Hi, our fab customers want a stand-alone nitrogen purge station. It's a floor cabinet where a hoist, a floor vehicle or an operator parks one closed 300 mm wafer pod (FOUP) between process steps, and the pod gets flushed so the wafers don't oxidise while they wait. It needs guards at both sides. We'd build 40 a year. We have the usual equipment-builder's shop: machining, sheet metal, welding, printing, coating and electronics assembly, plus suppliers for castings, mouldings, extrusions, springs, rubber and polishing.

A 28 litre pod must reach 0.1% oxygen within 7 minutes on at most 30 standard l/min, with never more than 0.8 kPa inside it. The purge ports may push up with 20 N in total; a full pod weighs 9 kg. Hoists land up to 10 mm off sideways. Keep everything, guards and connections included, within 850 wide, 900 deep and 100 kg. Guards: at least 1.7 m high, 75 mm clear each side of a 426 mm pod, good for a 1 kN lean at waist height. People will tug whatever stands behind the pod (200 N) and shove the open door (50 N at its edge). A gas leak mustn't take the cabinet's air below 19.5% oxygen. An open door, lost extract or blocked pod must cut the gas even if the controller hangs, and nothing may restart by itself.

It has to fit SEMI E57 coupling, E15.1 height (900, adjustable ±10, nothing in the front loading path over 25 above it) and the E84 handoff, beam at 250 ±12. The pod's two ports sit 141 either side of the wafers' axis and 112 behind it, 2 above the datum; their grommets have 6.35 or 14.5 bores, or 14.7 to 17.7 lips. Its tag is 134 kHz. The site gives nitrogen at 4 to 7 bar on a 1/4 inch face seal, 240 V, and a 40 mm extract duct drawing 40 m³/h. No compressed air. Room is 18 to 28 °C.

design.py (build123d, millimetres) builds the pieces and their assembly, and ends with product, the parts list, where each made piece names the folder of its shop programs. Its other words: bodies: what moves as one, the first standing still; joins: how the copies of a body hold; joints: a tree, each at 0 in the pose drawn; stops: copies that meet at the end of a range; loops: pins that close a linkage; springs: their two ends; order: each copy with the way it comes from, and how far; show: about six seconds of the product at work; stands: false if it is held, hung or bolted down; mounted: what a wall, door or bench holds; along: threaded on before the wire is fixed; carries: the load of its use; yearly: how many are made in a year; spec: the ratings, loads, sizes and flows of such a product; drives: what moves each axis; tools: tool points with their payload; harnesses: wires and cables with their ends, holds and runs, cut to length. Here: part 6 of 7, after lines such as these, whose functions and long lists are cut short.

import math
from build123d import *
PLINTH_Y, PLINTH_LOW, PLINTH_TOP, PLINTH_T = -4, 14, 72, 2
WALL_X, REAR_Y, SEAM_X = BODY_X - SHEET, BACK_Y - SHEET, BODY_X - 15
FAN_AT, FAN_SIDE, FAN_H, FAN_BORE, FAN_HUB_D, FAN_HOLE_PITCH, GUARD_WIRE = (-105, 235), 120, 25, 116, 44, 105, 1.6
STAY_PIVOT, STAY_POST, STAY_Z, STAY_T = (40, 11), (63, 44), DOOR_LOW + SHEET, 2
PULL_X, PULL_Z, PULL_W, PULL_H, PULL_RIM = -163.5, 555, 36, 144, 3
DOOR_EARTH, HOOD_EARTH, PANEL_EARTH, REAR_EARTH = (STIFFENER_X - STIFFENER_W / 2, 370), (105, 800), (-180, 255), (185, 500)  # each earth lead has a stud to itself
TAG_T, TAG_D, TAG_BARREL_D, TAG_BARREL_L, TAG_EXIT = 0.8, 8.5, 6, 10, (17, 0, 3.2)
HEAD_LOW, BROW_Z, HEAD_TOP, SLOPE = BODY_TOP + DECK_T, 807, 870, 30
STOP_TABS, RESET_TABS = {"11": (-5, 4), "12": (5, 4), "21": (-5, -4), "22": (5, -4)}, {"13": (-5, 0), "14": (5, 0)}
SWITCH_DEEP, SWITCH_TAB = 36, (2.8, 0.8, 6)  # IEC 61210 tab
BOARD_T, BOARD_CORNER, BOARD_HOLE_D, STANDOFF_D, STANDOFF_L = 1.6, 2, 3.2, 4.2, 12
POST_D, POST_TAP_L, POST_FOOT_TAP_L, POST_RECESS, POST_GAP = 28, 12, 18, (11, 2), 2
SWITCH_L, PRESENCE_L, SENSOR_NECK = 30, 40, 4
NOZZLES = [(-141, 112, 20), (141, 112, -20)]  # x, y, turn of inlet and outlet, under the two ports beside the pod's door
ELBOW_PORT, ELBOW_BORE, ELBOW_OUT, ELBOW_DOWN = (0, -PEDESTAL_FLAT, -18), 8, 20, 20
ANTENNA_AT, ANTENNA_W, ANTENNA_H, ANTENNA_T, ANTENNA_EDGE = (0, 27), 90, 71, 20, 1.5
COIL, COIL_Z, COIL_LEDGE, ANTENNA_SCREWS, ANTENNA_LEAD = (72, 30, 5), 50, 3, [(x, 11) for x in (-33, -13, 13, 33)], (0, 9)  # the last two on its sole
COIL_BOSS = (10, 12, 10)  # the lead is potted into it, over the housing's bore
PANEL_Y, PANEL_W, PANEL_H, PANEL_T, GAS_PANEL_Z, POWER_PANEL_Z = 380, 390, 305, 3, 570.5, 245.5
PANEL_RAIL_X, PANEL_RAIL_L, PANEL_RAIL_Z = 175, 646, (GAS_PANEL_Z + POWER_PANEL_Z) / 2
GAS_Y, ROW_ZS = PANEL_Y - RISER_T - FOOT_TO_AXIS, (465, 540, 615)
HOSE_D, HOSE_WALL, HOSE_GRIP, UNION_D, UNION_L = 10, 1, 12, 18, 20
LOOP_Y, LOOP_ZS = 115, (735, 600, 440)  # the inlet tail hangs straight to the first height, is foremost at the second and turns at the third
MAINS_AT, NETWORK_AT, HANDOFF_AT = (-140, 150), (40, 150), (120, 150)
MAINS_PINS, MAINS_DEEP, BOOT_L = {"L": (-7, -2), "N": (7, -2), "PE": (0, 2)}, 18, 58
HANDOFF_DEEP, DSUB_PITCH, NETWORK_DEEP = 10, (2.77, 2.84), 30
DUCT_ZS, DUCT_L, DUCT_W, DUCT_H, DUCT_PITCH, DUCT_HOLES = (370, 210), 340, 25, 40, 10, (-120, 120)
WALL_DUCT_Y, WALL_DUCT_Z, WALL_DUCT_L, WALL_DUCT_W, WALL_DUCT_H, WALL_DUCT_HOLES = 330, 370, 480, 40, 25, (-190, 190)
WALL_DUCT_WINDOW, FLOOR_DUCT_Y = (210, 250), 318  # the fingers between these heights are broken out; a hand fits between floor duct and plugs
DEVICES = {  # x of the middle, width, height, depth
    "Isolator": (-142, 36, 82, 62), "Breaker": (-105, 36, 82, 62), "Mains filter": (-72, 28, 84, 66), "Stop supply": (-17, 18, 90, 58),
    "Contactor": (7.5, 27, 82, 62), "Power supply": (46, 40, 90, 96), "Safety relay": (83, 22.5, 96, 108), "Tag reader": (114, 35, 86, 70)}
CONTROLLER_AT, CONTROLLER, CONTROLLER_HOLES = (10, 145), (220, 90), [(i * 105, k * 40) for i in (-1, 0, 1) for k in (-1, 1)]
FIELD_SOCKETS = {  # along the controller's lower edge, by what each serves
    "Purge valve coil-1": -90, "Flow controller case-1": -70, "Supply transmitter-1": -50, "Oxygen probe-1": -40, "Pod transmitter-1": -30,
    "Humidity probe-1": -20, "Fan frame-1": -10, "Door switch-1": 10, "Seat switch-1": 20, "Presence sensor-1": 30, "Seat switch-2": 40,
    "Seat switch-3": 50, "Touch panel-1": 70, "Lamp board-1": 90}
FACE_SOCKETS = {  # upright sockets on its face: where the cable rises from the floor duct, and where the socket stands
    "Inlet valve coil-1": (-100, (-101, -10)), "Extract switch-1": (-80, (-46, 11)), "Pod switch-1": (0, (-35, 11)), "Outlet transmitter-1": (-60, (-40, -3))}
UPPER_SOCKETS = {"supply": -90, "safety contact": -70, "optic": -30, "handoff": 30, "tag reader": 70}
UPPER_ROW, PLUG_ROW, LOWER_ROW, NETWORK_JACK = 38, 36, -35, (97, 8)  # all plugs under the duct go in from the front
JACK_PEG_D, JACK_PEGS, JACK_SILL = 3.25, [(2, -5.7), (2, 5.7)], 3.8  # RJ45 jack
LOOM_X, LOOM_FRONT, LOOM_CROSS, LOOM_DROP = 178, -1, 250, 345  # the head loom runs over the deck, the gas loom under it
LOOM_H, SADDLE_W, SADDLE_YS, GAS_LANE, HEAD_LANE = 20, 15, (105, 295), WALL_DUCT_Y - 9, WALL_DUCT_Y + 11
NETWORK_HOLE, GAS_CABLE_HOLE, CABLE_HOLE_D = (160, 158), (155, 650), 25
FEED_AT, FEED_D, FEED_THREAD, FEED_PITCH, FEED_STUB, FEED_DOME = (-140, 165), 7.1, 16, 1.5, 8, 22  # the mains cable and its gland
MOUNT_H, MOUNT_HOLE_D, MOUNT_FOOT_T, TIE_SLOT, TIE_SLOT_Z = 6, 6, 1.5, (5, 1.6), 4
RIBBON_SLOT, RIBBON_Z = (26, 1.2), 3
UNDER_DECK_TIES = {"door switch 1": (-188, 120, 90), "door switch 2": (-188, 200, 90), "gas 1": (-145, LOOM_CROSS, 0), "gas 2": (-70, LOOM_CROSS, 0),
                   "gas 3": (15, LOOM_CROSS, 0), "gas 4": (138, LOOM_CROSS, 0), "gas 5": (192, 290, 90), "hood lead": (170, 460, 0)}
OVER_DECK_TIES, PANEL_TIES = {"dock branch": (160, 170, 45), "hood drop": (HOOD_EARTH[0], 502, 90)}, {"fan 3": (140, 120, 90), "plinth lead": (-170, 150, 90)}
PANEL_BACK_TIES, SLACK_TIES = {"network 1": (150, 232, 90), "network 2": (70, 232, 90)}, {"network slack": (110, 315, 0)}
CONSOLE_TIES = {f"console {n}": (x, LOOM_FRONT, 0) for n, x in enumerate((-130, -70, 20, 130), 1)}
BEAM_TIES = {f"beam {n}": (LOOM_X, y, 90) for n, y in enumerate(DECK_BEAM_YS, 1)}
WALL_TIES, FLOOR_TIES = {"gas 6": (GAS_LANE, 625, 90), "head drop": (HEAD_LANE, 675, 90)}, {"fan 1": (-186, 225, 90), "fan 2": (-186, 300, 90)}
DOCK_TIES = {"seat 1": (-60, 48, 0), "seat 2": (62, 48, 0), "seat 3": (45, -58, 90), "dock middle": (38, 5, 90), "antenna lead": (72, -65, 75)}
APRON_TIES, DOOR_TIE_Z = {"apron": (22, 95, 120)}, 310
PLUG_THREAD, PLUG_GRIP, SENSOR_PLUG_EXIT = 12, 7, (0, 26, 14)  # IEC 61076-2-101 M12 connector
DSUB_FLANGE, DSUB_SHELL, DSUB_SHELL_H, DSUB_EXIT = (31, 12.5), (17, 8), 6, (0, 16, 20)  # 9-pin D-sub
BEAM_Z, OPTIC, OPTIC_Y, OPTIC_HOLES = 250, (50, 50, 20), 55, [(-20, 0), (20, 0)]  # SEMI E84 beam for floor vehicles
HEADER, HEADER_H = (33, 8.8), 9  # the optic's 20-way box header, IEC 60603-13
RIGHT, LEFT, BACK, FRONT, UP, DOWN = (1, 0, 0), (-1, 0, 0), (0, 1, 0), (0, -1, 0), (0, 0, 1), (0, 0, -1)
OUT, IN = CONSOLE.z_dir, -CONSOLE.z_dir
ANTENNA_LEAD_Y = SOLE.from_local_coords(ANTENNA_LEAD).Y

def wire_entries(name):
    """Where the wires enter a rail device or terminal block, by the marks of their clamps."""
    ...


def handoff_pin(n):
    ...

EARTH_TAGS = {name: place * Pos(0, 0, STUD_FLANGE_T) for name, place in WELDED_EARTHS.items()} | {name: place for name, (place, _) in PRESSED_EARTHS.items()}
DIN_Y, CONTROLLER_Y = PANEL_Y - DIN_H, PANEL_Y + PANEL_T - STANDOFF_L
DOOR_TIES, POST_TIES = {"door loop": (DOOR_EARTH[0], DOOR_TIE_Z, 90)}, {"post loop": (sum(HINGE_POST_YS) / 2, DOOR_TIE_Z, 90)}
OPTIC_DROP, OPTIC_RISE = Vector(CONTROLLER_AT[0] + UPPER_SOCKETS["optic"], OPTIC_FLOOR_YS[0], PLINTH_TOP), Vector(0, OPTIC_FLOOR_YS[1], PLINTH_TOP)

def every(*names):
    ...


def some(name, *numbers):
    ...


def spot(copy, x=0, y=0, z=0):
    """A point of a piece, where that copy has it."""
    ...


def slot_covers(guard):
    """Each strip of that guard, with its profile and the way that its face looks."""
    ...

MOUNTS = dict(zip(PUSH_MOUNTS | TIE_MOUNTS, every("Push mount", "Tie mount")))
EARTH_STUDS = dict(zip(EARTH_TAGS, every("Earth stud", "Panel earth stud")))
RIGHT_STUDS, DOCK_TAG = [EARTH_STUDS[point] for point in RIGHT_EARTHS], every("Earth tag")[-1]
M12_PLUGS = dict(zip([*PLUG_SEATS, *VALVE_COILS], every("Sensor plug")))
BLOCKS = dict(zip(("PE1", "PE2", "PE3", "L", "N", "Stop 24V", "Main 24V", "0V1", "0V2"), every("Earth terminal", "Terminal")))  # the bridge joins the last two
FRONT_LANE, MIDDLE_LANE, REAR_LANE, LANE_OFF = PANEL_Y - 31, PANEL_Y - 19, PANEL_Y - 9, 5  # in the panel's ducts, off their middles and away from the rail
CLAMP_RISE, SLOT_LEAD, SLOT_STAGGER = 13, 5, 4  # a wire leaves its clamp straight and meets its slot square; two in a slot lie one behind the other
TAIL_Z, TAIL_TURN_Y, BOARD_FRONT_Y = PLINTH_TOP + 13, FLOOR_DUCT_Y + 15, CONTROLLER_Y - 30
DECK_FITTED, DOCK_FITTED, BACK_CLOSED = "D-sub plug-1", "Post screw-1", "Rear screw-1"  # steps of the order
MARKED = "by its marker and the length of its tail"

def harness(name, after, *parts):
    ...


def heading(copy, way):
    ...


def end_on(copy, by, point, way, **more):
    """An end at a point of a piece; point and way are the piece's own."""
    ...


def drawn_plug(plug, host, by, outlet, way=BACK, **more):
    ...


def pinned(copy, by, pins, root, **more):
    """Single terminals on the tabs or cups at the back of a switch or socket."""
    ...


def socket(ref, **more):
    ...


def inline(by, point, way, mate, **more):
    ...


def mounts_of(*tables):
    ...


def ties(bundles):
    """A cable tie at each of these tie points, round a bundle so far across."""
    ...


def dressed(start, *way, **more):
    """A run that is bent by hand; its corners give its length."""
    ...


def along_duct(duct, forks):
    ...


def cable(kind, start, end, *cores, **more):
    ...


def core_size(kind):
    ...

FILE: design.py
def on_controller(x, y, depth):
    return CONTROLLER_AT[0] + x, depth, CONTROLLER_AT[1] + y


def ferrule(clamp):
    """The end in a clamp such as "Breaker:2" or "PE1:a"."""
    name, mark = clamp.split(":")
    entry = wire_entries(name if name in DEVICES else "Terminal")[mark]
    return end_on(BLOCKS.get(name, f"{name}-1"), "ferrule", entry, (0, math.copysign(1, entry[1]), 0))


def lane_z(side):
    return DUCT_ZS[side < 0] + side * LANE_OFF


def spur(clamp, lane):
    """The corners from a clamp through the nearest slot to a lane of the duct."""
    (x, y, z), side = ferrule(clamp)["at"], ferrule(clamp)["out"][2]
    slot, mouth = round(x / DUCT_PITCH) * DUCT_PITCH, DUCT_ZS[side < 0] - side * (DUCT_W / 2 + SLOT_LEAD)
    rise = mouth if y < PANEL_Y - 2 * DUCT_H else z + side * CLAMP_RISE
    outside, inside = Vector(slot, max(y, FRONT_LANE) + SLOT_STAGGER * (x > slot), mouth), (slot, lane, lane_z(side))
    return [(x, y, rise), tuple(outside), tuple(outside + (Vector(inside) - outside) / 3), inside]


def in_ducts(lane, links, others):
    """Wires that gather in one lane of the upper and of the lower duct; others are the ends that are no clamps, with their corners."""
    clamps = {end: ferrule(end) for link in links for end in (link[1][:-2], link[2][:-2]) if ":" in end}
    ways, holds, runs = {end: spur(end, lane) for end in clamps} | others, {}, []
    for side, duct, label in ((1, "Wire duct-1", "upper"), (-1, "Wire duct-2", "lower")):
        spurs = {end: corners for end, corners in ways.items() if corners[-1][2] == lane_z(side)}
        if spurs:
            first, *inner, last = sorted(spurs, key=lambda end: spurs[end][-1][0])
            forks = {spurs[end][-1]: f"{label} slot {spurs[end][-1][0]:g}" for end in inner}
            holds |= {name: {"at": point, "along": RIGHT} for point, name in forks.items()}
            trunk = list(forks.values())
            for end, fork in [(first, trunk[0]), *[(end, forks[spurs[end][-1]]) for end in inner], (last, trunk[-1])]:
                runs.append(dressed(end, *[point for point in spurs[end] if point not in forks], fork))
            runs += along_duct(duct, trunk)
    return {"ends": clamps, "holds": holds, "runs": runs, "wires": links}


def wires(size, *links):
    """Each link is a net, two ends, a colour and a current; an end without a pin is a single clamp."""
    return [[net, *[end if "." in end else f"{end}.1" for end in (a, b)], f"{size} {colour}", amps] for net, a, b, colour, amps in links]


def board_spur(name, lane):
    x, y, z = on_controller(UPPER_SOCKETS[name], PLUG_ROW, BOARD_FRONT_Y)
    return [(x, y, z), (x, y, z + 9), (x, lane, lane_z(-1))]


def slot_x(unit):
    return CONTROLLER_AT[0] + (FACE_SOCKETS[unit][0] if unit in FACE_SOCKETS else FIELD_SOCKETS[unit])

def riser_to(unit, z=TAIL_Z):
    """The corners from the floor duct through a slot and up into the unit's socket."""
    x = slot_x(unit)
    if unit in FIELD_SOCKETS:
        return [(x, TAIL_TURN_Y, z), (x, CONTROLLER_Y - 5, z)]
    front = on_controller(*FACE_SOCKETS[unit][1], BOARD_FRONT_Y + 6)
    return [(x, TAIL_TURN_Y, z), (x, front[1], z), *([(x, *front[1:])] if abs(front[0] - x) > 5 else []), front]


def field_cable(name, lane, ref, kind, *cores, fork=None):
    """A unit's cable: it leaves its loom in the floor duct and ends its sheath there. Cores are net, the unit's pin, colour and current, in the order of the plug."""
    unit, sheath = f"{name}-1", f"{ref} sheath"
    x = slot_x(unit)
    turn = x + TAIL_TURN_Y - lane
    return {"ends": {sheath: {"by": "strip", "at": (x + 2, TAIL_TURN_Y - 2, TAIL_Z), "along": (-1, 1, 0)}, ref: socket(ref)},
            "holds": {} if fork else {f"{ref} fork": {"at": (turn + 12, lane, TAIL_Z), "along": LEFT}},
            "runs": [dressed(fork or f"{ref} fork", (turn, lane, TAIL_Z), sheath), dressed(sheath, *riser_to(unit), ref)],
            "cables": [cable(kind, name, sheath, *[(net, pin, n, colour, amps) for n, (net, pin, colour, amps) in enumerate(cores, 1)])],
            "wires": wires(core_size(kind), *[(net.split(">")[-1], f"{sheath}.{n}", f"{ref}.{n}", colour, amps) for n, (net, _, colour, amps) in enumerate(cores, 1)])}


def duct_bend(x, wall_lane, floor_lane):
    """From the foot of the wall duct into the floor duct."""
    return [(x, wall_lane, TAIL_Z), (DUCT_L / 2 - WALL_DUCT_H, floor_lane, TAIL_Z)]


def earth_part(name, point):
    return f"{name}-{list(EARTH_TAGS).index(point) + 1}"


def ring(point):
    return {point: drawn_plug(earth_part("Earth tag", point), EARTH_STUDS[point], "ring M4", TAG_EXIT, RIGHT, after=earth_part("Earth tag", point))}


def earth_leads(*pairs):
    return wires("2.5 mm2 flex", *[("PE", a, b, EARTH, 0) for a, b in pairs])


def bond(name, first, *way):
    """An earth lead between two studs; it hangs from the first until the second takes it."""
    last, holds = way[-1], ties({point: EARTH_D for point in way if point in MOUNTS})
    return harness(name, earth_part("Earth tag", last), {"ends": ring(first) | ring(last), "holds": holds, "runs": [[first, *way]], "wires": earth_leads((first, last))})


def in_elbow(elbow):
    """A hose is pushed in as far as the stop."""
    return end_on(elbow, "fitting", (0, -ELBOW_OUT, HOSE_GRIP - ELBOW_DOWN), DOWN)


def hose(name, after, stuff, start, end, *way):
    return harness(name, after, {"ends": {"from": start, "to": end}, "runs": [["from", *way, "to"]],
                                 "cables": [{"kind": f"white {stuff} hose {HOSE_D}x{HOSE_D - 2 * HOSE_WALL}", "d": HOSE_D, "from": "from", "to": "to"}]})


def inlet_hose():
    """Hangs in a loop under the manifold, which gives 0.03 N/mm along the nozzle's stroke."""
    start, end, (high, middle, low) = in_elbow("Nozzle elbow-1"), in_elbow("Tube connector-1"), LOOP_ZS
    x, y, _ = end["at"]
    return hose("Inlet tail", DOCK_FITTED, "PFA", start, end, 745, (*start["at"][:2], high), (x, LOOP_Y, middle), (x, (LOOP_Y + y) / 2, low))


def outlet_hose():
    """Down through the deck's front opening, and back under the gas loom."""
    start, end = in_elbow("Nozzle elbow-2"), in_elbow("Exhaust elbow-1")
    x, _, z = end["at"]
    return hose("Outlet hose", DOCK_FITTED, "PU", start, end, 305, (*start["at"][:2], LOOP_ZS[0]), (x, LOOM_CROSS, z))


def vent_hose():
    """Straight back through the gas panel."""
    bulkhead = end_on("Exhaust bulkhead-1", "fitting", (0, 0, HOSE_GRIP - UNION_L), DOWN)
    return hose("Vent hose", BACK_CLOSED, "PU", in_elbow("Exhaust elbow-2"), bulkhead, 85.5)


LIVE, NEUTRAL, EARTH, PLUS, MINUS = "brown", "light blue", "green-yellow", "dark blue", "white"
EARTH_D, SENSOR_LEAD_D, FAN_LEAD_D, PATCH_CORD_D = 3.7, 3.5, 3, 3.8

# The cable is fitted to the inlet on the bench, and goes through the gland straight to the isolator; its earth core is the longest.
FEED_CORES = [("L_IN", "L", "Isolator:1", LIVE, 0.2), ("N_IN", "N", "Isolator:3", NEUTRAL, 0.2), ("PE", "PE", "PE1:d", EARTH, 0)]
FEED_TURN = (FEED_AT[0], FRONT_LANE + SLOT_STAGGER, FEED_AT[1])


def feed_core(clamp):
    """Live and neutral cross the lower duct; earth runs along it."""
    if clamp.startswith("PE"):
        return dressed("sheath", FEED_TURN, (FEED_AT[0], FRONT_LANE, lane_z(-1)), *spur(clamp, FRONT_LANE)[::-1], clamp)
    rise, slot, _, lane = spur(clamp, MIDDLE_LANE)
    return dressed("sheath", FEED_TURN, (*lane[:2], 2 * DUCT_ZS[1] - slot[2]), slot, rise, clamp)


MAINS_FEED = harness("Mains feed", "Socket nut-1", {
    "ends": {"inlet": pinned("Mains inlet-1", "spade 4.8", MAINS_PINS, -MAINS_DEEP),
             "boot": {"by": "strip", "at": spot("Inlet boot-1", z=8 - BOOT_L), "along": BACK},
             "sheath": {"by": "strip", "at": spot("Cable gland-1", z=-2 * FEED_STUB), "along": FRONT}}
    | {clamp: ferrule(clamp) | {"after": BACK_CLOSED} for _, _, clamp, *_ in FEED_CORES},
    "holds": {"gland": {"by": "Cable gland-1", "at": spot("Cable gland-1", z=FEED_STUB), "along": FRONT, "after": BACK_CLOSED}},
    "runs": [dressed("inlet", "boot"), ["boot", 112, "gland", 24, "sheath"], *[feed_core(clamp) for _, _, clamp, *_ in FEED_CORES]],
    "cables": [cable("3x1.5 cable", "boot", "sheath", *[(net, pin, pin, colour, amps) for net, pin, _, colour, amps in FEED_CORES], d=FEED_D)],
    "wires": wires("1.5 mm2", *[(net, *ends, colour, amps) for net, pin, clamp, colour, amps in FEED_CORES
                                for ends in ((f"inlet.{pin}", f"boot.{pin}"), (f"sheath.{pin}", clamp))])})

# The panel is wired on the bench; three of its earth leads go on their studs once it is in the cabinet.
DUCT_MOUTH = DUCT_L / 2 - DUCT_PITCH
MAINS_WIRING = harness(
    "Mains wiring", "Controller screw-1",
    {"ends": ring("panel") | ring("plinth") | ring("left wall") | ring("right wall"), "holds": ties({"plinth lead": EARTH_D}), "runs": [["plinth lead", 92, "plinth"]]},
    in_ducts(REAR_LANE, earth_leads(("PE2:c", "panel"), ("PE2:d", "plinth"), ("PE1:b", "left wall"), ("PE2:a", "right wall")) + wires(
        "1.5 mm2",
        ("L_ISOLATED", "Isolator:2", "Breaker:1", LIVE, 0.2), ("N_ISOLATED", "Isolator:4", "Breaker:3", NEUTRAL, 0.2),
        ("PE", "PE3:d", "Mains filter:PE", EARTH, 0), ("PE", "PE2:b", "Power supply:PE", EARTH, 0), ("PE>GND", "PE3:b", "0V2:a", EARTH, 0)) + wires(
        "1 mm2",
        ("L_FUSED", "Breaker:2", "Mains filter:L", LIVE, 0.2), ("N_FUSED", "Breaker:4", "Mains filter:N", NEUTRAL, 0.2),
        ("L", "Mains filter:L'", "L:b", LIVE, 0.2), ("N", "Mains filter:N'", "N:b", NEUTRAL, 0.2),
        ("L", "L:a", "Stop supply:L", LIVE, 0.04), ("N", "N:a", "Stop supply:N", NEUTRAL, 0.04),
        ("L", "L:c", "Contactor:1", LIVE, 0.16), ("N", "N:c", "Contactor:3", NEUTRAL, 0.16),
        ("L_SWITCHED", "Contactor:2", "Power supply:L", LIVE, 0.16), ("N_SWITCHED", "Contactor:4", "Power supply:N", NEUTRAL, 0.16)),
        {wall: [(*ring(wall)[wall]["at"][:2], lane_z(1)), (side * DUCT_MOUTH, REAR_LANE, lane_z(1))] for wall, side in (("left wall", -1), ("right wall", 1))}
        | dict.fromkeys(("panel", "plinth lead"), [(PANEL_EARTH[0], REAR_LANE, lane_z(-1)), (-DUCT_MOUTH, REAR_LANE, lane_z(-1))])))

CONTROL_WIRING = harness("Control wiring", "Controller screw-1", {"ends": {"J1": socket("J1"), "J2": socket("J2")}}, in_ducts(MIDDLE_LANE, wires(
    "0.5 mm2",
    ("+24V_STOP", "Stop supply:+", "Stop 24V:d", PLUS, 0.3), ("GND", "Stop supply:-", "0V1:d", MINUS, 0.3),
    ("+24V_STOP", "Stop 24V:a", "Safety relay:A1", PLUS, 0.09), ("GND", "0V1:a", "Safety relay:A2", MINUS, 0.09),
    ("+24V_STOP", "Stop 24V:b", "Safety relay:13", PLUS, 0.09), ("CONTACTOR", "Safety relay:14", "Contactor:A1", PLUS, 0.09),
    ("GND", "Contactor:A2", "0V2:c", MINUS, 0.09), ("RESET_OUT", "Safety relay:S33", "Contactor:21", PLUS, 0.02),
    ("+24V_IN", "Power supply:+1", "J1.1", PLUS, 1.2), ("GND", "Power supply:-1", "J1.2", MINUS, 1.2),
    ("+24V_IN", "Power supply:+2", "Main 24V:d", PLUS, 0.13), ("GND", "Power supply:-2", "0V2:d", MINUS, 0.13),
    ("+24V_IN", "Main 24V:b", "Tag reader:+", PLUS, 0.13), ("GND", "0V1:b", "Tag reader:-", MINUS, 0.13),
    ("+24V", "J2.1", "Safety relay:23", PLUS, 0.45), ("SAFE_IN", "Safety relay:24", "J2.2", PLUS, 0.45)),
    {"J1": board_spur("supply", MIDDLE_LANE), "J2": board_spur("safety contact", MIDDLE_LANE)}))

READER_LINK = harness("Reader link", "Controller screw-1", {
    "ends": {"J24": socket("J24"), "reader": ferrule("Tag reader:TXD") | {"pins": {mark: ferrule(f"Tag reader:{mark}")["at"] for mark in ("RXD", "TXD", "SG")}}},
    "runs": [dressed("J24", *board_spur("tag reader", REAR_LANE), *spur("Tag reader:TXD", REAR_LANE)[::-1], "reader", cover="twisted")],
    "wires": wires("0.25 mm2", ("TAG_TXD", "J24.1", "reader.RXD", "green", 0.01), ("TAG_RXD", "J24.2", "reader.TXD", "yellow", 0.01),
                   ("GND", "J24.3", "reader.SG", "white", 0.01))})

# The fan unplugs beside its frame. It runs on the stop supply; only its tacho goes to the controller.
FAN_PAIR, FAN_LANE_Z = (FLOOR_TIES["fan 1"][0], 262, PLINTH_TOP + 7.5), TAIL_Z + 6
FAN_LEAD = harness("Fan lead", "Fan screw-1", {
    "ends": {"fan": end_on("Fan frame-1", "lead", (-FAN_SIDE / 2, -40, 2.5), LEFT, row=BACK), "plug": inline("JST SM 3", FAN_PAIR, FRONT, "Fan loom.plug")},
    "holds": ties({"fan 1": FAN_LEAD_D}),
    "runs": [["fan", 42, "fan 1", 25, "plug"]],
    "wires": wires("AWG24", ("GND", "fan.1", "plug.1", "black", 0.13), ("+24V_STOP", "fan.2", "plug.2", "red", 0.13), ("FAN_IN", "fan.3", "plug.3", "yellow", 0.01))})
FAN_LOOM = harness(
    "Fan loom", "Fan screw-1",
    {"ends": {"plug": inline("JST SM 3", FAN_PAIR, BACK, "Fan lead.plug"), "J18": socket("J18")},
     "holds": ties({"fan 2": FAN_LEAD_D, "fan 3": FAN_LEAD_D}) | {"tacho": {"at": riser_to("Fan frame-1", FAN_LANE_Z)[0], "along": RIGHT}},
     "runs": [["plug", 26, "fan 2"], dressed("fan 2", (FAN_PAIR[0], FLOOR_DUCT_Y, FAN_PAIR[2]), (FAN_PAIR[0], TAIL_TURN_Y, FAN_LANE_Z), "tacho") | {"in": "Floor duct-1"},
              dressed("tacho", riser_to("Fan frame-1")[1], "J18"),
              dressed("tacho", *[(PANEL_TIES["fan 3"][0], y, FAN_LANE_Z) for y in (TAIL_TURN_Y, PANEL_Y - 7.5)], "fan 3") | {"in": "Floor duct-1"}],
     "wires": wires("0.25 mm2", ("FAN_IN", "plug.3", "J18.2", "yellow", 0.01))},
    in_ducts(REAR_LANE, wires("0.25 mm2", ("GND", "plug.1", "0V1:c", MINUS, 0.13), ("+24V_STOP", "plug.2", "Stop 24V:c", PLUS, 0.13)),
             {"fan 3": [(PANEL_TIES["fan 3"][0], REAR_LANE, lane_z(-1))]}))

# M12 pins follow IEC 60947-5-2: 1 plus, 3 minus, 4 output or closing contact, 2 second output or opening contact. A screen ends on its D-sub's shell.
GAS_CABLES = {
    "Door switch": ("J16", "3x0.14 cable", ("+24V", 1, "brown", 0.04), ("GND", 2, "blue", 0.02), ("DOOR_IN", 3, "black", 0.02)),
    "Pod switch": ("J6", "2x0.25 cable", ("EXTRACT_IN", 1, "brown", 0.02), ("HOLD", 2, "blue", 0.02)),
    "Humidity probe": ("J12", "3x0.25 cable", ("+24V", 1, "brown", 0.03), ("GND", 3, "blue", 0.01), ("HUMIDITY_IN", 4, "black", 0.02)),
    "Pod transmitter": ("J10", "2x0.25 cable", ("+24V", 1, "brown", 0.02), ("P_POD_IN", 3, "blue", 0.02)),
    "Oxygen probe": ("J11", "3x0.25 cable", ("+24V", 1, "brown", 0.1), ("GND", 3, "blue", 0.08), ("OXYGEN_IN", 4, "black", 0.02)),
    "Supply transmitter": ("J9", "2x0.25 cable", ("+24V", 1, "brown", 0.02), ("P_SUPPLY_IN", 3, "blue", 0.02)),
    "Outlet transmitter": ("J7", "4x0.25 cable", ("+24V", 1, "brown", 0.06), ("GND", 3, "blue", 0.02), ("WINDOW", 4, "black", 0.02), ("P_OUTLET_IN", 2, "white", 0.02)),
    "Flow controller case": ("J8", "5x0.14 screened cable", ("+24V", 3, "brown", 0.25), ("GND", 4, "white", 0.25), ("SET_OUT", 6, "green", 0.01),
                             ("FLOW_IN", 2, "yellow", 0.01), ("GND", 7, "grey", 0.01)),
    "Extract switch": ("J5", "2x0.25 cable", ("DOOR_IN", 1, "brown", 0.02), ("EXTRACT_IN", 4, "blue", 0.02)),
    "Purge valve coil": ("J3", "2x0.2 cable", ("ENABLED", 4, "brown", 0.25), ("COIL", 3, "blue", 0.25)),
    "Inlet valve coil": ("J4", "2x0.2 cable", ("INLET_COIL", 3, "blue", 0.17), ("ENABLED", 4, "brown", 0.17))}
GAS_FORKS, GAS_FLOOR_LANE, GAS_LOOM_D = [f"{ref} fork" for ref, *_ in GAS_CABLES.values()][:-1], FLOOR_DUCT_Y - 9, 17
METERING_FORK, BEHIND_PANEL = (-42, LOOM_CROSS, 650), PANEL_Y + 15
GAS_LOOM = harness(
    "Gas loom", DECK_FITTED,
    {"ends": {name: drawn_plug(plug, f"{name}-1", "M12 4", SENSOR_PLUG_EXIT, keyed=MARKED) for name, plug in M12_PLUGS.items()}
     | {name: drawn_plug(M12_PLUGS[name], f"{name}-1", "M12 4", SENSOR_PLUG_EXIT, keyed=MARKED, after=M12_PLUGS[name], fitted_in_place=True)
        for name in ("Extract switch", "Inlet valve coil")}  # these two are screwed to their cores behind the gas panel's bushing
     | {"Flow controller case": drawn_plug("D-sub plug-1", "Flow controller case-1", "D-sub 9", DSUB_EXIT),
        "Door switch": end_on("Door switch-1", "lead", (0, 0, -SWITCH_L - SENSOR_NECK), DOWN)},
     "holds": ties(dict.fromkeys(("door switch 1", "door switch 2", "gas 1"), SENSOR_LEAD_D) | {"gas 2": 9, "gas 3": 11.5, "gas 4": 14.5, "gas 5": 14.5, "gas 6": GAS_LOOM_D})
     | {"rear fork": {"at": (GAS_CABLE_HOLE[0], BEHIND_PANEL, GAS_CABLE_HOLE[1]), "along": FRONT}, "metering fork": {"at": METERING_FORK, "along": UP}},
     "runs": [["Door switch", 120, "door switch 1", 81, "door switch 2", 75, "gas 1", 76, "gas 2", 86, "gas 3", 124, "gas 4", 76, "gas 5", 132, "gas 6"],
              ["Pod switch", 125, "gas 2"], ["Pod transmitter", 130, "gas 2"],
              ["Supply transmitter", 110, "metering fork"], ["Flow controller case", 115, "metering fork", 120, "gas 3"],
              ["Outlet transmitter", 134, (75, 280, 730), "gas 4"], ["Oxygen probe", 90, "gas 4"], ["Humidity probe", 55, "gas 4"],
              ["Purge valve coil", 135, (165, 318, 680), "gas 6"],
              ["Extract switch", 135, "rear fork"], ["Inlet valve coil", 105, "rear fork", 145, (GAS_CABLE_HOLE[0], GAS_Y, GAS_CABLE_HOLE[1]), (190, 325, 660), "gas 6"],
              dressed("gas 6", *duct_bend(WALL_X - MOUNT_H - GAS_LOOM_D / 2, GAS_LANE, GAS_FLOOR_LANE), GAS_FORKS[0]) | {"in": "Wall duct-1"},
              *along_duct("Floor duct-1", GAS_FORKS)]},
    *[field_cable(name, GAS_FLOOR_LANE, *spec, fork=GAS_FORKS[-1] if name == "Inlet valve coil" else None) for name, spec in GAS_CABLES.items()])

# The console's units are plugged through the hatches under it. The dock parts from this loom at two plug pairs, which hang over the deck's front opening.
DOCK_FORK, DOCK_PAIR, ANTENNA_PAIR, ANTENNA_D = (28, 160, HEAD_LOW + 68), (95, 155, HEAD_LOW + 12), (100, 120, HEAD_LOW + 65), 3
DOCK_SENSORS = {  # the controller's socket, and net, pin of the plug pair and colour for each core
    "Seat switch-3": ("J15", ("+24V", 1, "white"), ("SEAT3_IN", 2, "brown")),
    "Seat switch-2": ("J14", ("+24V", 3, "green"), ("SEAT2_IN", 4, "yellow")),
    "Presence sensor-1": ("J17", ("+24V", 5, "grey"), ("GND", 6, "pink"), ("PRESENT_IN", 7, "blue")),
    "Seat switch-1": ("J13", ("+24V", 8, "red"), ("SEAT1_IN", 9, "black"))}
RAIL_CABLES = {  # net, the far pin, clamp, colour and current of each core
    ("Stop switch", "4x0.25 cable"): [("STOP1_OUT", 11, "Safety relay:S11", "white", 0.05), ("STOP1_IN", 12, "Safety relay:S12", "brown", 0.05),
                                      ("STOP2_OUT", 21, "Safety relay:S21", "green", 0.05), ("STOP2_IN", 22, "Safety relay:S22", "yellow", 0.05)],
    ("Reset switch", "2x0.25 cable"): [("RESET_LOOP", 13, "Contactor:22", "brown", 0.02), ("RESET_IN", 14, "Safety relay:S34", "blue", 0.02)],
    ("antenna", "2x0.14 screened cable"): [("ANT1", 1, "Tag reader:ANT1", "white", 0.3), ("ANT2", 2, "Tag reader:ANT2", "brown", 0.3),
                                           ("SCREEN", 3, "Tag reader:screen", "black", 0)]}
HEAD_FLOOR_LANE, HEAD_LOOM_D = FLOOR_DUCT_Y + 6, 13.5
HEAD_LANE_X = WALL_X - MOUNT_H - HEAD_LOOM_D / 2


def dock_tails():
    """The dock's cable ends its sheath in the floor duct, and its cores go on to four sockets."""
    turns = {ref: riser_to(unit) for unit, (ref, *_) in DOCK_SENSORS.items()}
    *forked, last = turns
    trunk, x = ["dock sheath", *[f"{ref} fork" for ref in forked]], turns[forked[0]][0][0]
    return {"ends": {"dock sheath": {"by": "strip", "at": (x + 15, HEAD_FLOOR_LANE, TAIL_Z), "along": LEFT}} | {ref: socket(ref) for ref in turns},
            "holds": {f"{ref} fork": {"at": (turns[ref][0][0], HEAD_FLOOR_LANE, TAIL_Z), "along": LEFT} for ref in forked},
            "runs": [*map(dressed, trunk, trunk[1:]), *[dressed(f"{ref} fork", turns[ref][1], ref) for ref in forked],
                     dressed(trunk[-1], (turns[last][0][0], HEAD_FLOOR_LANE, TAIL_Z), turns[last][1], last)],
            "cables": [cable("10x0.14 cable", "dock", "dock sheath", *[(net, pin, pin, colour, 0.02) for _, *cores in DOCK_SENSORS.values() for net, pin, colour in cores])],
            "wires": wires("0.14 mm2", *[(net, f"dock sheath.{pin}", f"{ref}.{n}", colour, 0.02)
                                         for ref, *cores in DOCK_SENSORS.values() for n, (net, pin, colour) in enumerate(cores, 1)])}


def rail_tails():
    """Stop, reset and antenna cables leave the wall duct by its window, and end their sheaths in the lower duct."""
    sheath, z = (DUCT_L / 2 - 25, FRONT_LANE, lane_z(-1)), lane_z(-1)
    cores = [core for (_, kind), spec in RAIL_CABLES.items()
             for core in wires(core_size(kind), *[(net, f"rail sheaths.{net}", clamp, colour, amps) for net, _, clamp, colour, amps in spec])]
    return [{"ends": {"rail sheaths": {"by": "strip", "at": sheath, "along": LEFT}},
             "runs": [dressed("window", (HEAD_LANE_X, HEAD_LANE, WALL_DUCT_WINDOW[1]), (HEAD_LANE_X, MIDDLE_LANE + 3, z), (DUCT_MOUTH, FRONT_LANE, z), "rail sheaths")],
             "cables": [cable(kind, name, "rail sheaths", *[(net, pin, net, colour, amps) for net, pin, _, colour, amps in spec])
                        | ({"d": ANTENNA_D} if name == "antenna" else {}) for (name, kind), spec in RAIL_CABLES.items()]},
            in_ducts(FRONT_LANE, cores, {"rail sheaths": [(sheath[0] - 5, FRONT_LANE, z)]})]


HEAD_LOOM = harness(
    "Head loom", DECK_FITTED,
    {"ends": {"Stop switch": pinned("Stop switch-1", "spade 2.8", STOP_TABS, -SWITCH_DEEP, after="D-sub plug-2"),
              "Reset switch": pinned("Reset switch-1", "spade 2.8", RESET_TABS, -SWITCH_DEEP),
              "Lamp board": {"board": "Lamp board-1", "ref": "J1", "after": "D-sub plug-2"},
              "Touch panel": drawn_plug("D-sub plug-2", "Touch panel-1", "D-sub 9", DSUB_EXIT, after="D-sub plug-2"),
              "dock": inline("Micro-Fit 2x5", DOCK_PAIR, RIGHT, "Dock loom.dock", after=DOCK_FITTED),
              "antenna": inline("Micro-Fit 1x3", ANTENNA_PAIR, DOWN, "Antenna lead.antenna", after=DOCK_FITTED)},
     "holds": ties({"console 1": 4.8, "console 2": 9, "console 3": 10, "console 4": 10, "beam 1": 10, "dock branch": 8.5, "beam 2": HEAD_LOOM_D, "head drop": HEAD_LOOM_D})
     | {f"saddle {n}": {"tie": f"Wire saddle-{n}", "at": spot(f"Wire saddle-{n}", z=LOOM_H + (d - SADDLE_W) / 2), "along": BACK} for n, d in ((1, 11), (2, HEAD_LOOM_D))}
     | {"window": {"at": (HEAD_LANE_X, HEAD_LANE, WALL_DUCT_WINDOW[1] + 20), "along": DOWN}},
     "runs": [["Stop switch", 105, "console 1", 61, "console 2", 91, "console 3", 111, "console 4", 82, "beam 1", 56, "saddle 1", 124, "beam 2", 68, "saddle 2",
               140, spot("Grommet-4"), "head drop"],
              ["Lamp board", 120, "console 2"], ["Reset switch", 140, "console 3"], ["Touch panel", 145, "saddle 1"],
              ["antenna", 105, "dock branch"], ["dock", 65, "dock branch", 67, "beam 2"],
              dressed("head drop", "window") | {"in": "Wall duct-1"}, dressed("window", *duct_bend(HEAD_LANE_X, HEAD_LANE, HEAD_FLOOR_LANE), "J22 fork"),
              *along_duct("Floor duct-1", ["J22 fork", "J23 fork", "dock sheath"])]},
    field_cable("Lamp board", HEAD_FLOOR_LANE, "J22", "6x0.14 cable", ("+24V", 1, "white", 0.05),
                *[(f"LAMP{n}>LAMP{n}_OUT", n + 1, colour, 0.01) for n, colour in enumerate(("brown", "green", "yellow", "grey", "pink"), 1)]),
    field_cable("Touch panel", HEAD_FLOOR_LANE, "J23", "4x0.14 screened cable", ("+24V", 9, "brown", 0.13), ("GND", 5, "white", 0.13),
                ("TOUCH_TXD", 3, "green", 0.01), ("TOUCH_RXD", 2, "yellow", 0.01)),
    dock_tails(), *rail_tails())

DOCK_LOOM = harness("Dock loom", "Nozzle screw-1", {
    "ends": {unit: end_on(unit, "lead", (0, 0, -SWITCH_L if unit.startswith("Seat") else -PRESENCE_L - SENSOR_NECK), DOWN) for unit in DOCK_SENSORS}
    | {"dock": inline("Micro-Fit 2x5", DOCK_PAIR, LEFT, "Head loom.dock", after=DOCK_FITTED)},
    "holds": ties(dict.fromkeys(("seat 1", "seat 2", "seat 3", "dock middle"), SENSOR_LEAD_D)) | {"fork": {"at": DOCK_FORK, "along": DOWN}},
    "runs": [["Seat switch-3", 88, "seat 3", 64, "dock middle", 90, "fork"], ["Seat switch-1", 85, "seat 1", 125, "fork"], ["Seat switch-2", 85, "seat 2", 90, "fork"],
             ["Presence sensor-1", 70, "fork"], {"via": ["fork", 90, "dock"], "cover": "braid"}],
    "cables": [cable(f"{len(cores)}x0.14 cable", unit, "dock",
                     *[(net, n, pin, colour, 0.02) for n, ((net, pin, _), colour) in enumerate(zip(cores, ("brown", "blue", "black")), 1)])
               for unit, (_, *cores) in DOCK_SENSORS.items()]})
# The antenna's lead runs under the dock's cover to the well, so that the dock lifts off whole; it takes its housing once it is through the bore.
ANTENNA_CABLE = harness("Antenna lead", "Nozzle screw-1", {
    "ends": {"coil": end_on("Antenna coil-1", "lead", (0, -COIL_BOSS[1] / 2, ANTENNA_LEAD_Y + COIL[2] - ANTENNA_T), FRONT),
             "antenna": inline("Micro-Fit 1x3", ANTENNA_PAIR, UP, "Head loom.antenna", after=DOCK_FITTED, fitted_in_place=True)},
    "holds": ties(dict.fromkeys(("apron", "antenna lead"), ANTENNA_D)),
    "runs": [["coil", 130, spot("Antenna housing-1", 0, ANTENNA_LEAD_Y, 0), spot("Antenna housing-1", 3, ANTENNA_LEAD_Y + 16, -12), "apron", 120, "antenna lead", 110, "antenna"]],
    "cables": [cable("2x0.14 screened cable", "coil", "antenna", ("ANT1", 1, 1, "white", 0.3), ("ANT2", 2, 2, "brown", 0.3), ("SCREEN", 3, 3, "black", 0), d=ANTENNA_D)]})

# SEMI E84: the lines in the order of the controller's headers, each with its pin of the 25-pin socket.
E84_LINES = {"VALID_BUS": 14, "CS_0_BUS": 15, "CS_1_BUS": 16, "AM_AVBL_BUS": 17, "TR_REQ_BUS": 18, "BUSY_BUS": 19, "COMPT_BUS": 20, "CONT_BUS": 21,
             "L_REQ_BUS": 1, "U_REQ_BUS": 2, "VA_BUS": 3, "READY_BUS": 4, "VS_0_BUS": 5, "VS_1_BUS": 6, "HO_AVBL_BUS": 7, "ES_BUS": 8,
             "SIGNAL_COM": 25, "HANDOFF_OUT": 10, "+24V": 23, "GND": 24}
RIBBON_Y, RIBBON_FLOOR, FOLD_Z, HANDOFF_RISE_Y, OPTIC_ARCH_Z = 353, PLINTH_TOP + RIBBON_Z, 128, 500, 170


def ribbon(ref, end, lines):
    return [cable("ribbon 20-way", ref, end, *[(net, n, pin, "grey 0.14 mm2", 0.1 if net in ("+24V", "GND", "SIGNAL_COM") else 0.02)
                                               for n, (net, pin) in enumerate(lines.items(), 1)])]


def ribbon_clamps(*numbers, **more):
    return {f"clamp {n}": {"by": f"Ribbon clamp-{n}", "at": spot(f"Ribbon clamp-{n}", z=RIBBON_Z), "along": heading(f"Ribbon clamp-{n}", RIGHT),
                           "row": heading(f"Ribbon clamp-{n}", FRONT)} | more
            for n in numbers}


HANDOFF_RIBBON = harness("Handoff ribbon", "Socket nut-1", {
    "ends": {"J21": socket("J21", exit=DOWN, after=BACK_CLOSED),
             "socket": pinned("Handoff socket-1", "solder", {str(pin): handoff_pin(pin) for pin in E84_LINES.values()}, -HANDOFF_DEEP)},
    "holds": ribbon_clamps(1, 2, after=BACK_CLOSED),
    "runs": [dressed("J21", (CONTROLLER_AT[0] + UPPER_SOCKETS["handoff"], RIBBON_Y, FOLD_Z), *[(HANDOFF_AT[0], RIBBON_Y, z) for z in (FOLD_Z, RIBBON_FLOOR)], "clamp 1"),
             dressed("clamp 1", "clamp 2"), dressed("clamp 2", *[(HANDOFF_AT[0], HANDOFF_RISE_Y, z) for z in (RIBBON_FLOOR, HANDOFF_AT[1])], "socket")],
    "cables": ribbon("J21", "socket", E84_LINES)})
OPTIC_RIBBON = harness("Optic ribbon", "Duct lid-2", {
    "ends": {"J20": socket("J20", exit=DOWN), "optic": end_on("Handoff optic-1", "IDC 20", (0, OPTIC[1] / 2 + HEADER_H, OPTIC[2] / 2), BACK, row=LEFT, exit=DOWN)},
    "holds": ribbon_clamps(3, 4, 5),
    "runs": [dressed("J20", (OPTIC_DROP.X, RIBBON_Y, OPTIC_ARCH_Z), *[(OPTIC_DROP.X, OPTIC_DROP.Y, z) for z in (OPTIC_ARCH_Z, RIBBON_FLOOR)], "clamp 3"),
             dressed("clamp 3", "clamp 4"), dressed("clamp 4", (0, OPTIC_RISE.Y, RIBBON_FLOOR), spot("Ribbon clamp-5", 50, z=RIBBON_Z), "clamp 5"),
             dressed("clamp 5", "optic")],
    "cables": ribbon("J20", "optic", {net.replace("HANDOFF", "OPTIC"): n for n, net in enumerate(E84_LINES, 1)})})

# A ready-made cord of 0.5 m, whose slack is tied to the back of the panel.
NETWORK_CORD = harness("Network cord", BACK_CLOSED, {
    "ends": {"J25": end_on("Controller board-1", "RJ45", (CONTROLLER[0] / 2, NETWORK_JACK[1], BOARD_T + JACK_SILL), RIGHT, row=UP),
             "coupler": end_on("Network socket-1", "RJ45", (0, 0.75, -NETWORK_DEEP), DOWN, row=RIGHT)},
    "holds": ties(dict.fromkeys(PANEL_BACK_TIES | SLACK_TIES, PATCH_CORD_D)),
    "runs": [["J25", 115, spot("Grommet-1"), "network 1", 105, "network slack", 105, "network 2", 148, "coupler"]],
    "cables": [{"kind": "Cat6 slim patch cable", "d": PATCH_CORD_D, "from": "J25", "to": "coupler"}]})

HARNESSES = [
    MAINS_WIRING, CONTROL_WIRING, READER_LINK, FAN_LEAD, FAN_LOOM, GAS_LOOM, HEAD_LOOM, DOCK_LOOM, ANTENNA_CABLE,
    MAINS_FEED, HANDOFF_RIBBON, NETWORK_CORD, OPTIC_RIBBON,
    bond("Deck bond", "deck", 67, "wall to deck"),
    bond("Hood bond", "hood", 55, "hood drop", 90, "hood lead", 80, "wall to hood"),
    bond("Rear bond", "rear panel", 145, (200, 515, 430), "wall to rear panel"),
    bond("Door bond", "door", 44, "door loop", 215, (185, 40, DOOR_TIE_Z - 90), "post loop", 118, "wall to door"),
    harness("Dock bond", earth_part("Earth tag", "deck to dock"), {
        "ends": {"dock": drawn_plug(DOCK_TAG, "Dock plate-1", "ring M4", TAG_EXIT, RIGHT, after=DOCK_TAG)} | ring("deck to dock"),
        "holds": {"post": {"tie": "Dock post-3", "at": spot("Dock post-3", 0, -(POST_D + EARTH_D) / 2, 50), "along": UP}},
        "runs": [["dock", 115, "post", 85, "deck to dock"]], "wires": earth_leads(("dock", "deck to dock"))}),
    inlet_hose(), outlet_hose(), vent_hose(),
]


# ---- Order of assembly
# The screws of hinges, stay, lock cam, guide rail and nozzle guides go in with thread locker.
# The cross-drilled gas blocks are deburred, washed and blown clear before they take their fittings.

def put(copies, way=None, travel=30):
    return {"put": [copies] if isinstance(copies, str) else copies} | ({"from": list(way), "travel": travel} if way else {})


def steer(copies, *moves):
    return put(copies) | {"path": [list(move) for move in moves]}


def behind_door(copy, *moves, aside=0):
    free = sum(map(Vector, moves), Vector(spot(copy)))
    return steer(copy, *moves, Vector(PULL_X + aside, 60, PULL_Z) - free, (0, -250, 0))


def from_back(copy, lift, aside=-60):
    return steer(copy, lift, Vector(STAY_PIVOT[0], 60, PANEL_RAIL_Z) - Vector(spot(copy)) - Vector(lift), (aside, 0, 0), (0, 520, 0))


def through_hatch(copy):
    x, _, z = spot(copy)
    return steer(copy, (0, 0, POWER_PANEL_Z + 50 - z), (-x, 0, 0), (0, 200, 0))


def group(name, *steps):
    return {"group": name, "steps": list(steps)}


def bond_steps(point, *moves):
    """Tag, serrated washer and nut go on their stud, after these further moves."""
    lift = EARTH_TAGS[point].z_axis.direction * 15
    return [steer(earth_part(name, point), lift, *moves) for name in BOND_PARTS]


def side_steps(n, wall, inward, *more):
    three = range(3 * n - 2, 3 * n + 1)
    return group(wall, put(f"{wall}-1"), put(some("Top clinch nut", *three), DOWN), put(some("Rear clinch nut", *three), FRONT), *more,
                 group(f"panel rail {n}", put(f"Panel rail-{n}"), put(some("Rail clinch nut", *range(4 * n - 3, 4 * n + 1)), BACK)), put(f"@panel rail {n}", inward, 60),
                 group(f"tie post {n}", put(TIE_POSTS[n - 1]), put(f"Tie boss-{n}", inward)), put(f"@tie post {n}", inward, 40))


def riser_steps(riser_copy):
    n = every("Short riser", "Long riser").index(riser_copy) + 1
    return [put(riser_copy, BACK), put(some("Unit screw", 2 * n - 1, 2 * n), BACK)]


def line_steps(line, *ends):
    """Each nut goes on before its gland is orbital-welded to the tube."""
    return group(line, put(f"{line}-1"), *[put(f"{name}-{n}", way, 40) for n, way in ends for name in ("Gland nut", "Gland")])


def nozzle_steps(n):
    out = Vector(FRONT).rotate(Axis.Z, NOZZLES[n - 1][2])
    return [group(f"nozzle {n}", put(f"Nozzle body-{n}"), put(f"Tip O-ring-{n}", UP), put(f"Nozzle tip-{n}", UP), put(f"Tip seal-{n}", UP), put(f"Nozzle elbow-{n}", out),
                  put(RELIEF_VALVES[n - 1], DOWN)), put(f"@nozzle {n}", DOWN)]


def guard_steps(n):
    def member(name, *legs):
        """A profile with the slot nuts of its joints' legs slid in from its ends."""
        nuts = [put(some("Double slot nut", 20 * (n - 1) + 2 * leg - 1, 20 * (n - 1) + 2 * leg), way, travel) for leg, way, travel in legs]
        tie = [put(f"Tie slot nut-{n}", DOWN, 320)] if name == "Rear post" else []
        return group(f"{name} {n}", put(f"{name}-{n}"), *tie, *nuts)

    plates = [some("Corner plate", *range(6 * n - 5 + face, 6 * n + 1, 2)) + some("Knee plate", 4 * n - 3 + face, 4 * n - 1 + face) for face in (0, 1)]
    screws = [some("Guard screw", *[40 * (n - 1) + k + 1 for k in range(40) if k // 2 % 2 == face]) for face in (0, 1)]
    return group(
        f"guard {n}",
        member("Floor rail", (6, BACK, 100), (7, FRONT, 100)), put(f"@Floor rail {n}"),
        member("Rear post", (4, UP, 1200), (5, DOWN, 60)), put(f"@Rear post {n}", UP),
        member("Knee brace", (8, (0, 1, -1), 100), (9, (0, -1, 1), 100)), put(f"@Knee brace {n}", FRONT, 60),
        member("Top rail", (2, FRONT, 60), (3, BACK, 60)), put(f"@Top rail {n}", FRONT),
        member("Front post", (1, UP, 100), (10, DOWN, 100)), put(f"@Front post {n}", FRONT, 60),
        put(plates[0], LEFT), put(screws[0], LEFT), put(plates[1], RIGHT), put(screws[1], RIGHT),
        put(f"End cap-{n}", UP), put(f"Rail gasket-{n}", UP), put(f"Post gasket-{n}", FRONT), put(f"Pane-{n}", UP, 1100),
        put(f"Edge trim-{n}", FRONT), put(f"End cap-{n + 2}", UP), put(f"End cap-{n + 4}", BACK),
        *[put(copy, out, 12) for copy, _, out in slot_covers(n)])


BOND_PARTS, OUT_FRONT, OUT_BACK = ("Earth tag", "Earth washer", "Earth nut"), (0, -400, 0), (0, 200, 0)
TIE_POSTS, RELIEF_VALVES = every("Left tie post", "Right tie post"), every("Relief valve", "Outlet relief valve")
PAST_DEVICES = [(0, 0, 30), (0, -140, 0), (0, 0, 700)]
ORDER = [
    put("Plinth-1"), put(every("Plinth clinch nut", "Fan clinch nut", "Floor stud") + ["Panel earth stud-3"], DOWN, 60), put(every("Foot boss"), DOWN, 60),
    put(every("Cross member"), DOWN, 60), put(every("Levelling foot"), DOWN, 100), put(every("Foot nut"), UP, 40),
    put(mounts_of(FLOOR_TIES) + some("Ribbon clamp", 1, 2, 3, 4), UP),
    side_steps(1, "Left side", RIGHT, put("Door strike-1", RIGHT, 40), put(EARTH_STUDS["left wall"], RIGHT)), put("@Left side", UP),
    side_steps(2, "Right side", LEFT, put(every("Wall stud"), RIGHT), put(RIGHT_STUDS, LEFT),
               group("hinge post", put("Hinge post-1"), put(every("Hinge clinch nut"), RIGHT)), put("@hinge post", LEFT, 40)), put("@Right side", UP),
    steer(some("Plinth screw", 1, 2, 3, 4), (0, 0, 40), (60, 0, 0)), steer(some("Plinth screw", 5, 6, 7, 8), (0, 0, 40), (-60, 0, 0)),
    put("Wall duct-1", LEFT), put(every("Wall nut"), LEFT), put(mounts_of(WALL_TIES, POST_TIES), LEFT),
    put(every("Door buffer"), FRONT), steer(every("Buffer screw"), (0, 30, 0), (60, 0, 0), (0, -100, 0)),
    group("door switch", put("Door switch-1"), put("Door switch nut-2", BACK)), steer("@door switch", (0, 40, 0), (60, 0, 0), (0, 0, 120)), put("Door switch nut-1", FRONT),
    group("optic", put("Optic stand-1"), put("Handoff optic-1", UP), put(every("Optic screw"), UP, 40), put(every("Optic nut"), DOWN), put("Ribbon clamp-5", BACK)),
    group("power panel", put("Power panel-1"), put(every("Controller standoff", "Panel clinch nut") + ["Panel earth stud-1", "Grommet-1", "Cable gland-1"], BACK),
          put(mounts_of(PANEL_BACK_TIES, SLACK_TIES), BACK), put(["Cable gland nut-1", *mounts_of(PANEL_TIES)], FRONT),
          put(["DIN rail-1", "Wire duct-1", "Wire duct-2"], FRONT), put(every("Rail screw"), FRONT, 50), *bond_steps("panel"),
          put(every(*DEVICES), FRONT), *[put(copy, FRONT) for copy in every("Earth terminal", "Terminal", "End stop")],
          put("Terminal bridge-1", FRONT), put("Controller board-1", FRONT), put(every("Controller screw"), FRONT)),
    put("@power panel", FRONT, 450), put(some("Panel screw", 5, 6, 7, 8), FRONT, 420),
    *bond_steps("plinth", OUT_FRONT), *bond_steps("left wall", (25, 0, 0), OUT_FRONT), *bond_steps("right wall", (-25, 0, 0), OUT_FRONT),
    put("@optic", UP), put(every("Stand screw"), UP),
    steer("Floor duct-1", *PAST_DEVICES), steer(every("Floor nut"), *PAST_DEVICES),
    put(["Fan frame-1", "Fan rotor-1"], UP), put("Finger guard-1", UP), put(every("Fan washer"), UP), put(every("Fan screw"), UP, 40),
    group("gas panel", put("Gas panel-1"), put(every("Riser clinch nut") + some("Grommet", 2, 3), BACK),
          group("supply row", put(["Hand valve-1", "Hand valve handle-1"]), put("Seal gasket-3", LEFT), put("Gas filter-1", LEFT), put("Seal gasket-4", LEFT),
                put(["Regulator-1", "Regulator knob-1"], LEFT), put("Pressure gauge-1", DOWN), *riser_steps("Short riser-1"), *riser_steps("Short riser-2")),
          put("@supply row", FRONT),
          group("metering row", put(["Flow controller-1", "Flow controller case-1"]), put("Seal gasket-7", LEFT), put("Supply transmitter-1", LEFT),
                *riser_steps("Long riser-1")), put("@metering row", FRONT),
          group("purge row", line_steps("Manifold", (7, RIGHT)), put("@Manifold"), put("Tube connector-1", FRONT), put("Pod transmitter-1", UP),
                put("Pod switch-1", FRONT), put("Gallery plug-1", LEFT), put("Seal gasket-11", RIGHT), put("Gas filter-2", RIGHT), put("Seal gasket-10", RIGHT),
                put(["Purge valve-1", "Purge valve coil-1", "Purge valve plunger-1"], RIGHT), *riser_steps("Short riser-3"), *riser_steps("Long riser-2")),
          put("@purge row", FRONT),
          group("exhaust", put("Exhaust block-1"), put("Exhaust elbow-1", RIGHT), put("Exhaust elbow-2", LEFT), put(every("Probe O-ring"), FRONT),
                put(every("Oxygen probe", "Humidity probe"), FRONT), put("Outlet transmitter-1", UP), *riser_steps("Long riser-3")), put("@exhaust", FRONT),
          put(every("Riser screw"), FRONT, 130),
          put(some("Seal gasket", 5, 6), LEFT), line_steps("Regulated line", (3, RIGHT), (4, RIGHT)), put("@Regulated line", LEFT, 80),
          put(some("Seal gasket", 2, 8, 9), RIGHT), line_steps("Metered line", (5, LEFT), (6, LEFT)), put("@Metered line", RIGHT, 150),
          line_steps("Inlet line", (1, BACK), (2, LEFT)), put("@Inlet line", RIGHT, 110)),
    put("@gas panel", FRONT, 560), put(some("Panel screw", 1, 2, 3, 4), FRONT, 420),
    group("deck", put("Deck-1"), put(some("Panel earth stud", 4, 5), UP), put(every("Deck clinch nut", "Deck beam"), UP),
          put([*every("Wire saddle"), "Grommet-4", *mounts_of(OVER_DECK_TIES, CONSOLE_TIES, BEAM_TIES)], UP), put(mounts_of(UNDER_DECK_TIES), DOWN),
          put(["Reset switch-1", "Reset button-1"], DOWN, 50), put("Reset nut-1", UP, 45),
          put(every("Dock post"), UP), put(every("Post foot screw"), DOWN, 40)), put("@deck", UP, 40),
    group("lintel", put("Lintel-1"), steer(some("Top clinch nut", 7, 8), (0, 0, -10), (0, 30, 0))), steer("@lintel", (0, -40, 0), (0, 0, -20), (0, -110, 0)),
    put(every("Deck washer"), UP), put(every("Deck screw", "Beam screw"), UP), put(every("Lintel seal", "Strike seal"), FRONT, 10),
    put(some("Sensor plug", 2, 5), UP, 120), steer("Sensor plug-8", (15, 0, 0), OUT_FRONT), steer(some("Sensor plug", 3, 4), (0, -40, 0), (0, 0, -60), OUT_FRONT),
    put(some("Sensor plug", 1, 6) + ["D-sub plug-1"], FRONT, 400),
    steer("Wall duct lid-1", (-15, 0, 0), OUT_FRONT), steer("Floor duct lid-1", *PAST_DEVICES[:2], (0, 0, 200), OUT_FRONT),
    *bond_steps("deck", OUT_BACK), *bond_steps("wall to deck", (-20, 0, 0), OUT_BACK),
    group("head", put("Hood-1"), steer(some("Hood clinch nut", 1, 2), (0, 0, 5), (-110, 0, 0)), steer(some("Hood clinch nut", 3, 4), (0, 0, 5), (110, 0, 0)),
          put(every("Lamp standoff"), OUT), put(EARTH_STUDS["hood"], FRONT), put("Cheek-1", LEFT), put("Cheek-2", RIGHT),
          *bond_steps("hood"), put("Lamp plate-1", OUT), put("Lamp baffle-1", IN, 15), put(every("Light pipe"), OUT),
          put(["Stop switch-1", "Stop button-1"], OUT, 50), put("Stop nut-1", IN, 45), put("Lamp board-1", IN, 15), put(every("Lamp board screw"), IN, 15),
          put("Touch gasket-1", OUT), put(["Touch panel-1", "Touch screen-1"], OUT, 40), put("Touch clamp-1", IN), put(every("Touch clamp screw"), IN, 15),
          put("Stylus holder-1", RIGHT)),
    put("@head", UP, 160), put(some("Hood screw", 1, 3), DOWN), steer(some("Hood screw", 2, 4), (0, 0, -20), (0, 40, 0)),
    *bond_steps("wall to hood", (-20, 0, 0), OUT_BACK), steer("D-sub plug-2", IN * 12, (0, -35, -20), (0, 0, -80)),
    put(every("Console hatch"), DOWN), put(every("Console screw"), DOWN),
    *[step for n in (1, 2) for step in (group(f"rail post {n}", put(f"Rail post-{n}"), put(f"Rail dowel-{n}", DOWN)), put(f"@rail post {n}", UP, 150))],
    put(some("Cheek screw", 1, 2), LEFT), put(some("Cheek screw", 3, 4), RIGHT),
    group("guide rail", put("Guide bar-1"), put("Guide roller-1", LEFT, 40), put("Guide roller-2", RIGHT, 40)), put("@guide rail", UP, 60),
    put("Guide bar screw-1", LEFT), put("Guide bar screw-2", RIGHT),
    group("dock", put("Dock plate-1"), put(every("Seat switch", "Seat plunger", "Presence sensor"), DOWN), put(every("Seat switch nut", "Presence nut"), DOWN, 45),
          put(every("Earth washer")[-1], DOWN), put(DOCK_TAG, DOWN), put("Bond screw-1", DOWN), put(every("Levelling screw"), UP),
          put(mounts_of(DOCK_TIES), DOWN), put(every("Mount screw"), DOWN),
          group("dock cover", put("Dock cover-1"), put("Dock fascia-1", IN), put("Dock cheek-1", LEFT), put("Dock cheek-2", RIGHT),
                group("antenna", put("Antenna housing-1"), put(every("Antenna insert"), IN), put("Antenna coil-1", BACK)),
                put("@antenna", OUT), put(every("Antenna screw") + mounts_of(APRON_TIES), IN, 40)),
          put("@dock cover", UP, 90), put(every("Pod pin"), UP), put(every("Pin washer"), DOWN), put(every("Pin screw"), DOWN),
          *[step for n in (1, 2) for step in nozzle_steps(n)], put(every("Nozzle spring"), DOWN), put(every("Nozzle screw"), DOWN, 60)),
    put("@dock", UP, 400), put(every("Post screw"), UP), *bond_steps("deck to dock", (0, -60, -60), OUT_FRONT),
    group("rear panel", put("Rear panel-1"), put(every("Hatch clinch nut"), FRONT), put("Panel earth stud-2", BACK),
          group("collar", put("Extract collar-1"), put("Extract socket-1", RIGHT)), put("@collar", FRONT, 50),
          put(every("Vent bracket", "Valve bracket"), FRONT), *bond_steps("rear panel"), put("Extract switch-1", RIGHT),
          group("inlet", put("Inlet bulkhead-1"), put("Flow restrictor-1", FRONT), put(every("Inlet valve", "Inlet valve plunger"), FRONT),
                put("Inlet valve coil-1", UP, 45)),  # the coil is off while the valve is welded in
          put("@inlet", FRONT, 110), put("Inlet bulkhead nut-1", BACK, 40), put(every("Inlet valve screw"), DOWN),
          put(every("Mains inlet", "Handoff socket", "Network socket"), BACK, 40), put("Exhaust bulkhead-1", BACK, 160),
          put(every("Socket screw", "Jack post"), BACK), put(every("Exhaust bulkhead nut", "Socket nut", "Network nut"), FRONT, 40), put("Inlet boot-1", FRONT)),
    put("Seal gasket-1", BACK, 40), put("@rear panel", BACK, 120), put(every("Rear screw"), BACK),
    steer("Sensor plug-7", (10, 0, 0), (0, 0, -110), OUT_BACK), steer("Sensor plug-9", (-15, 0, 0), (0, 0, -60), OUT_BACK),
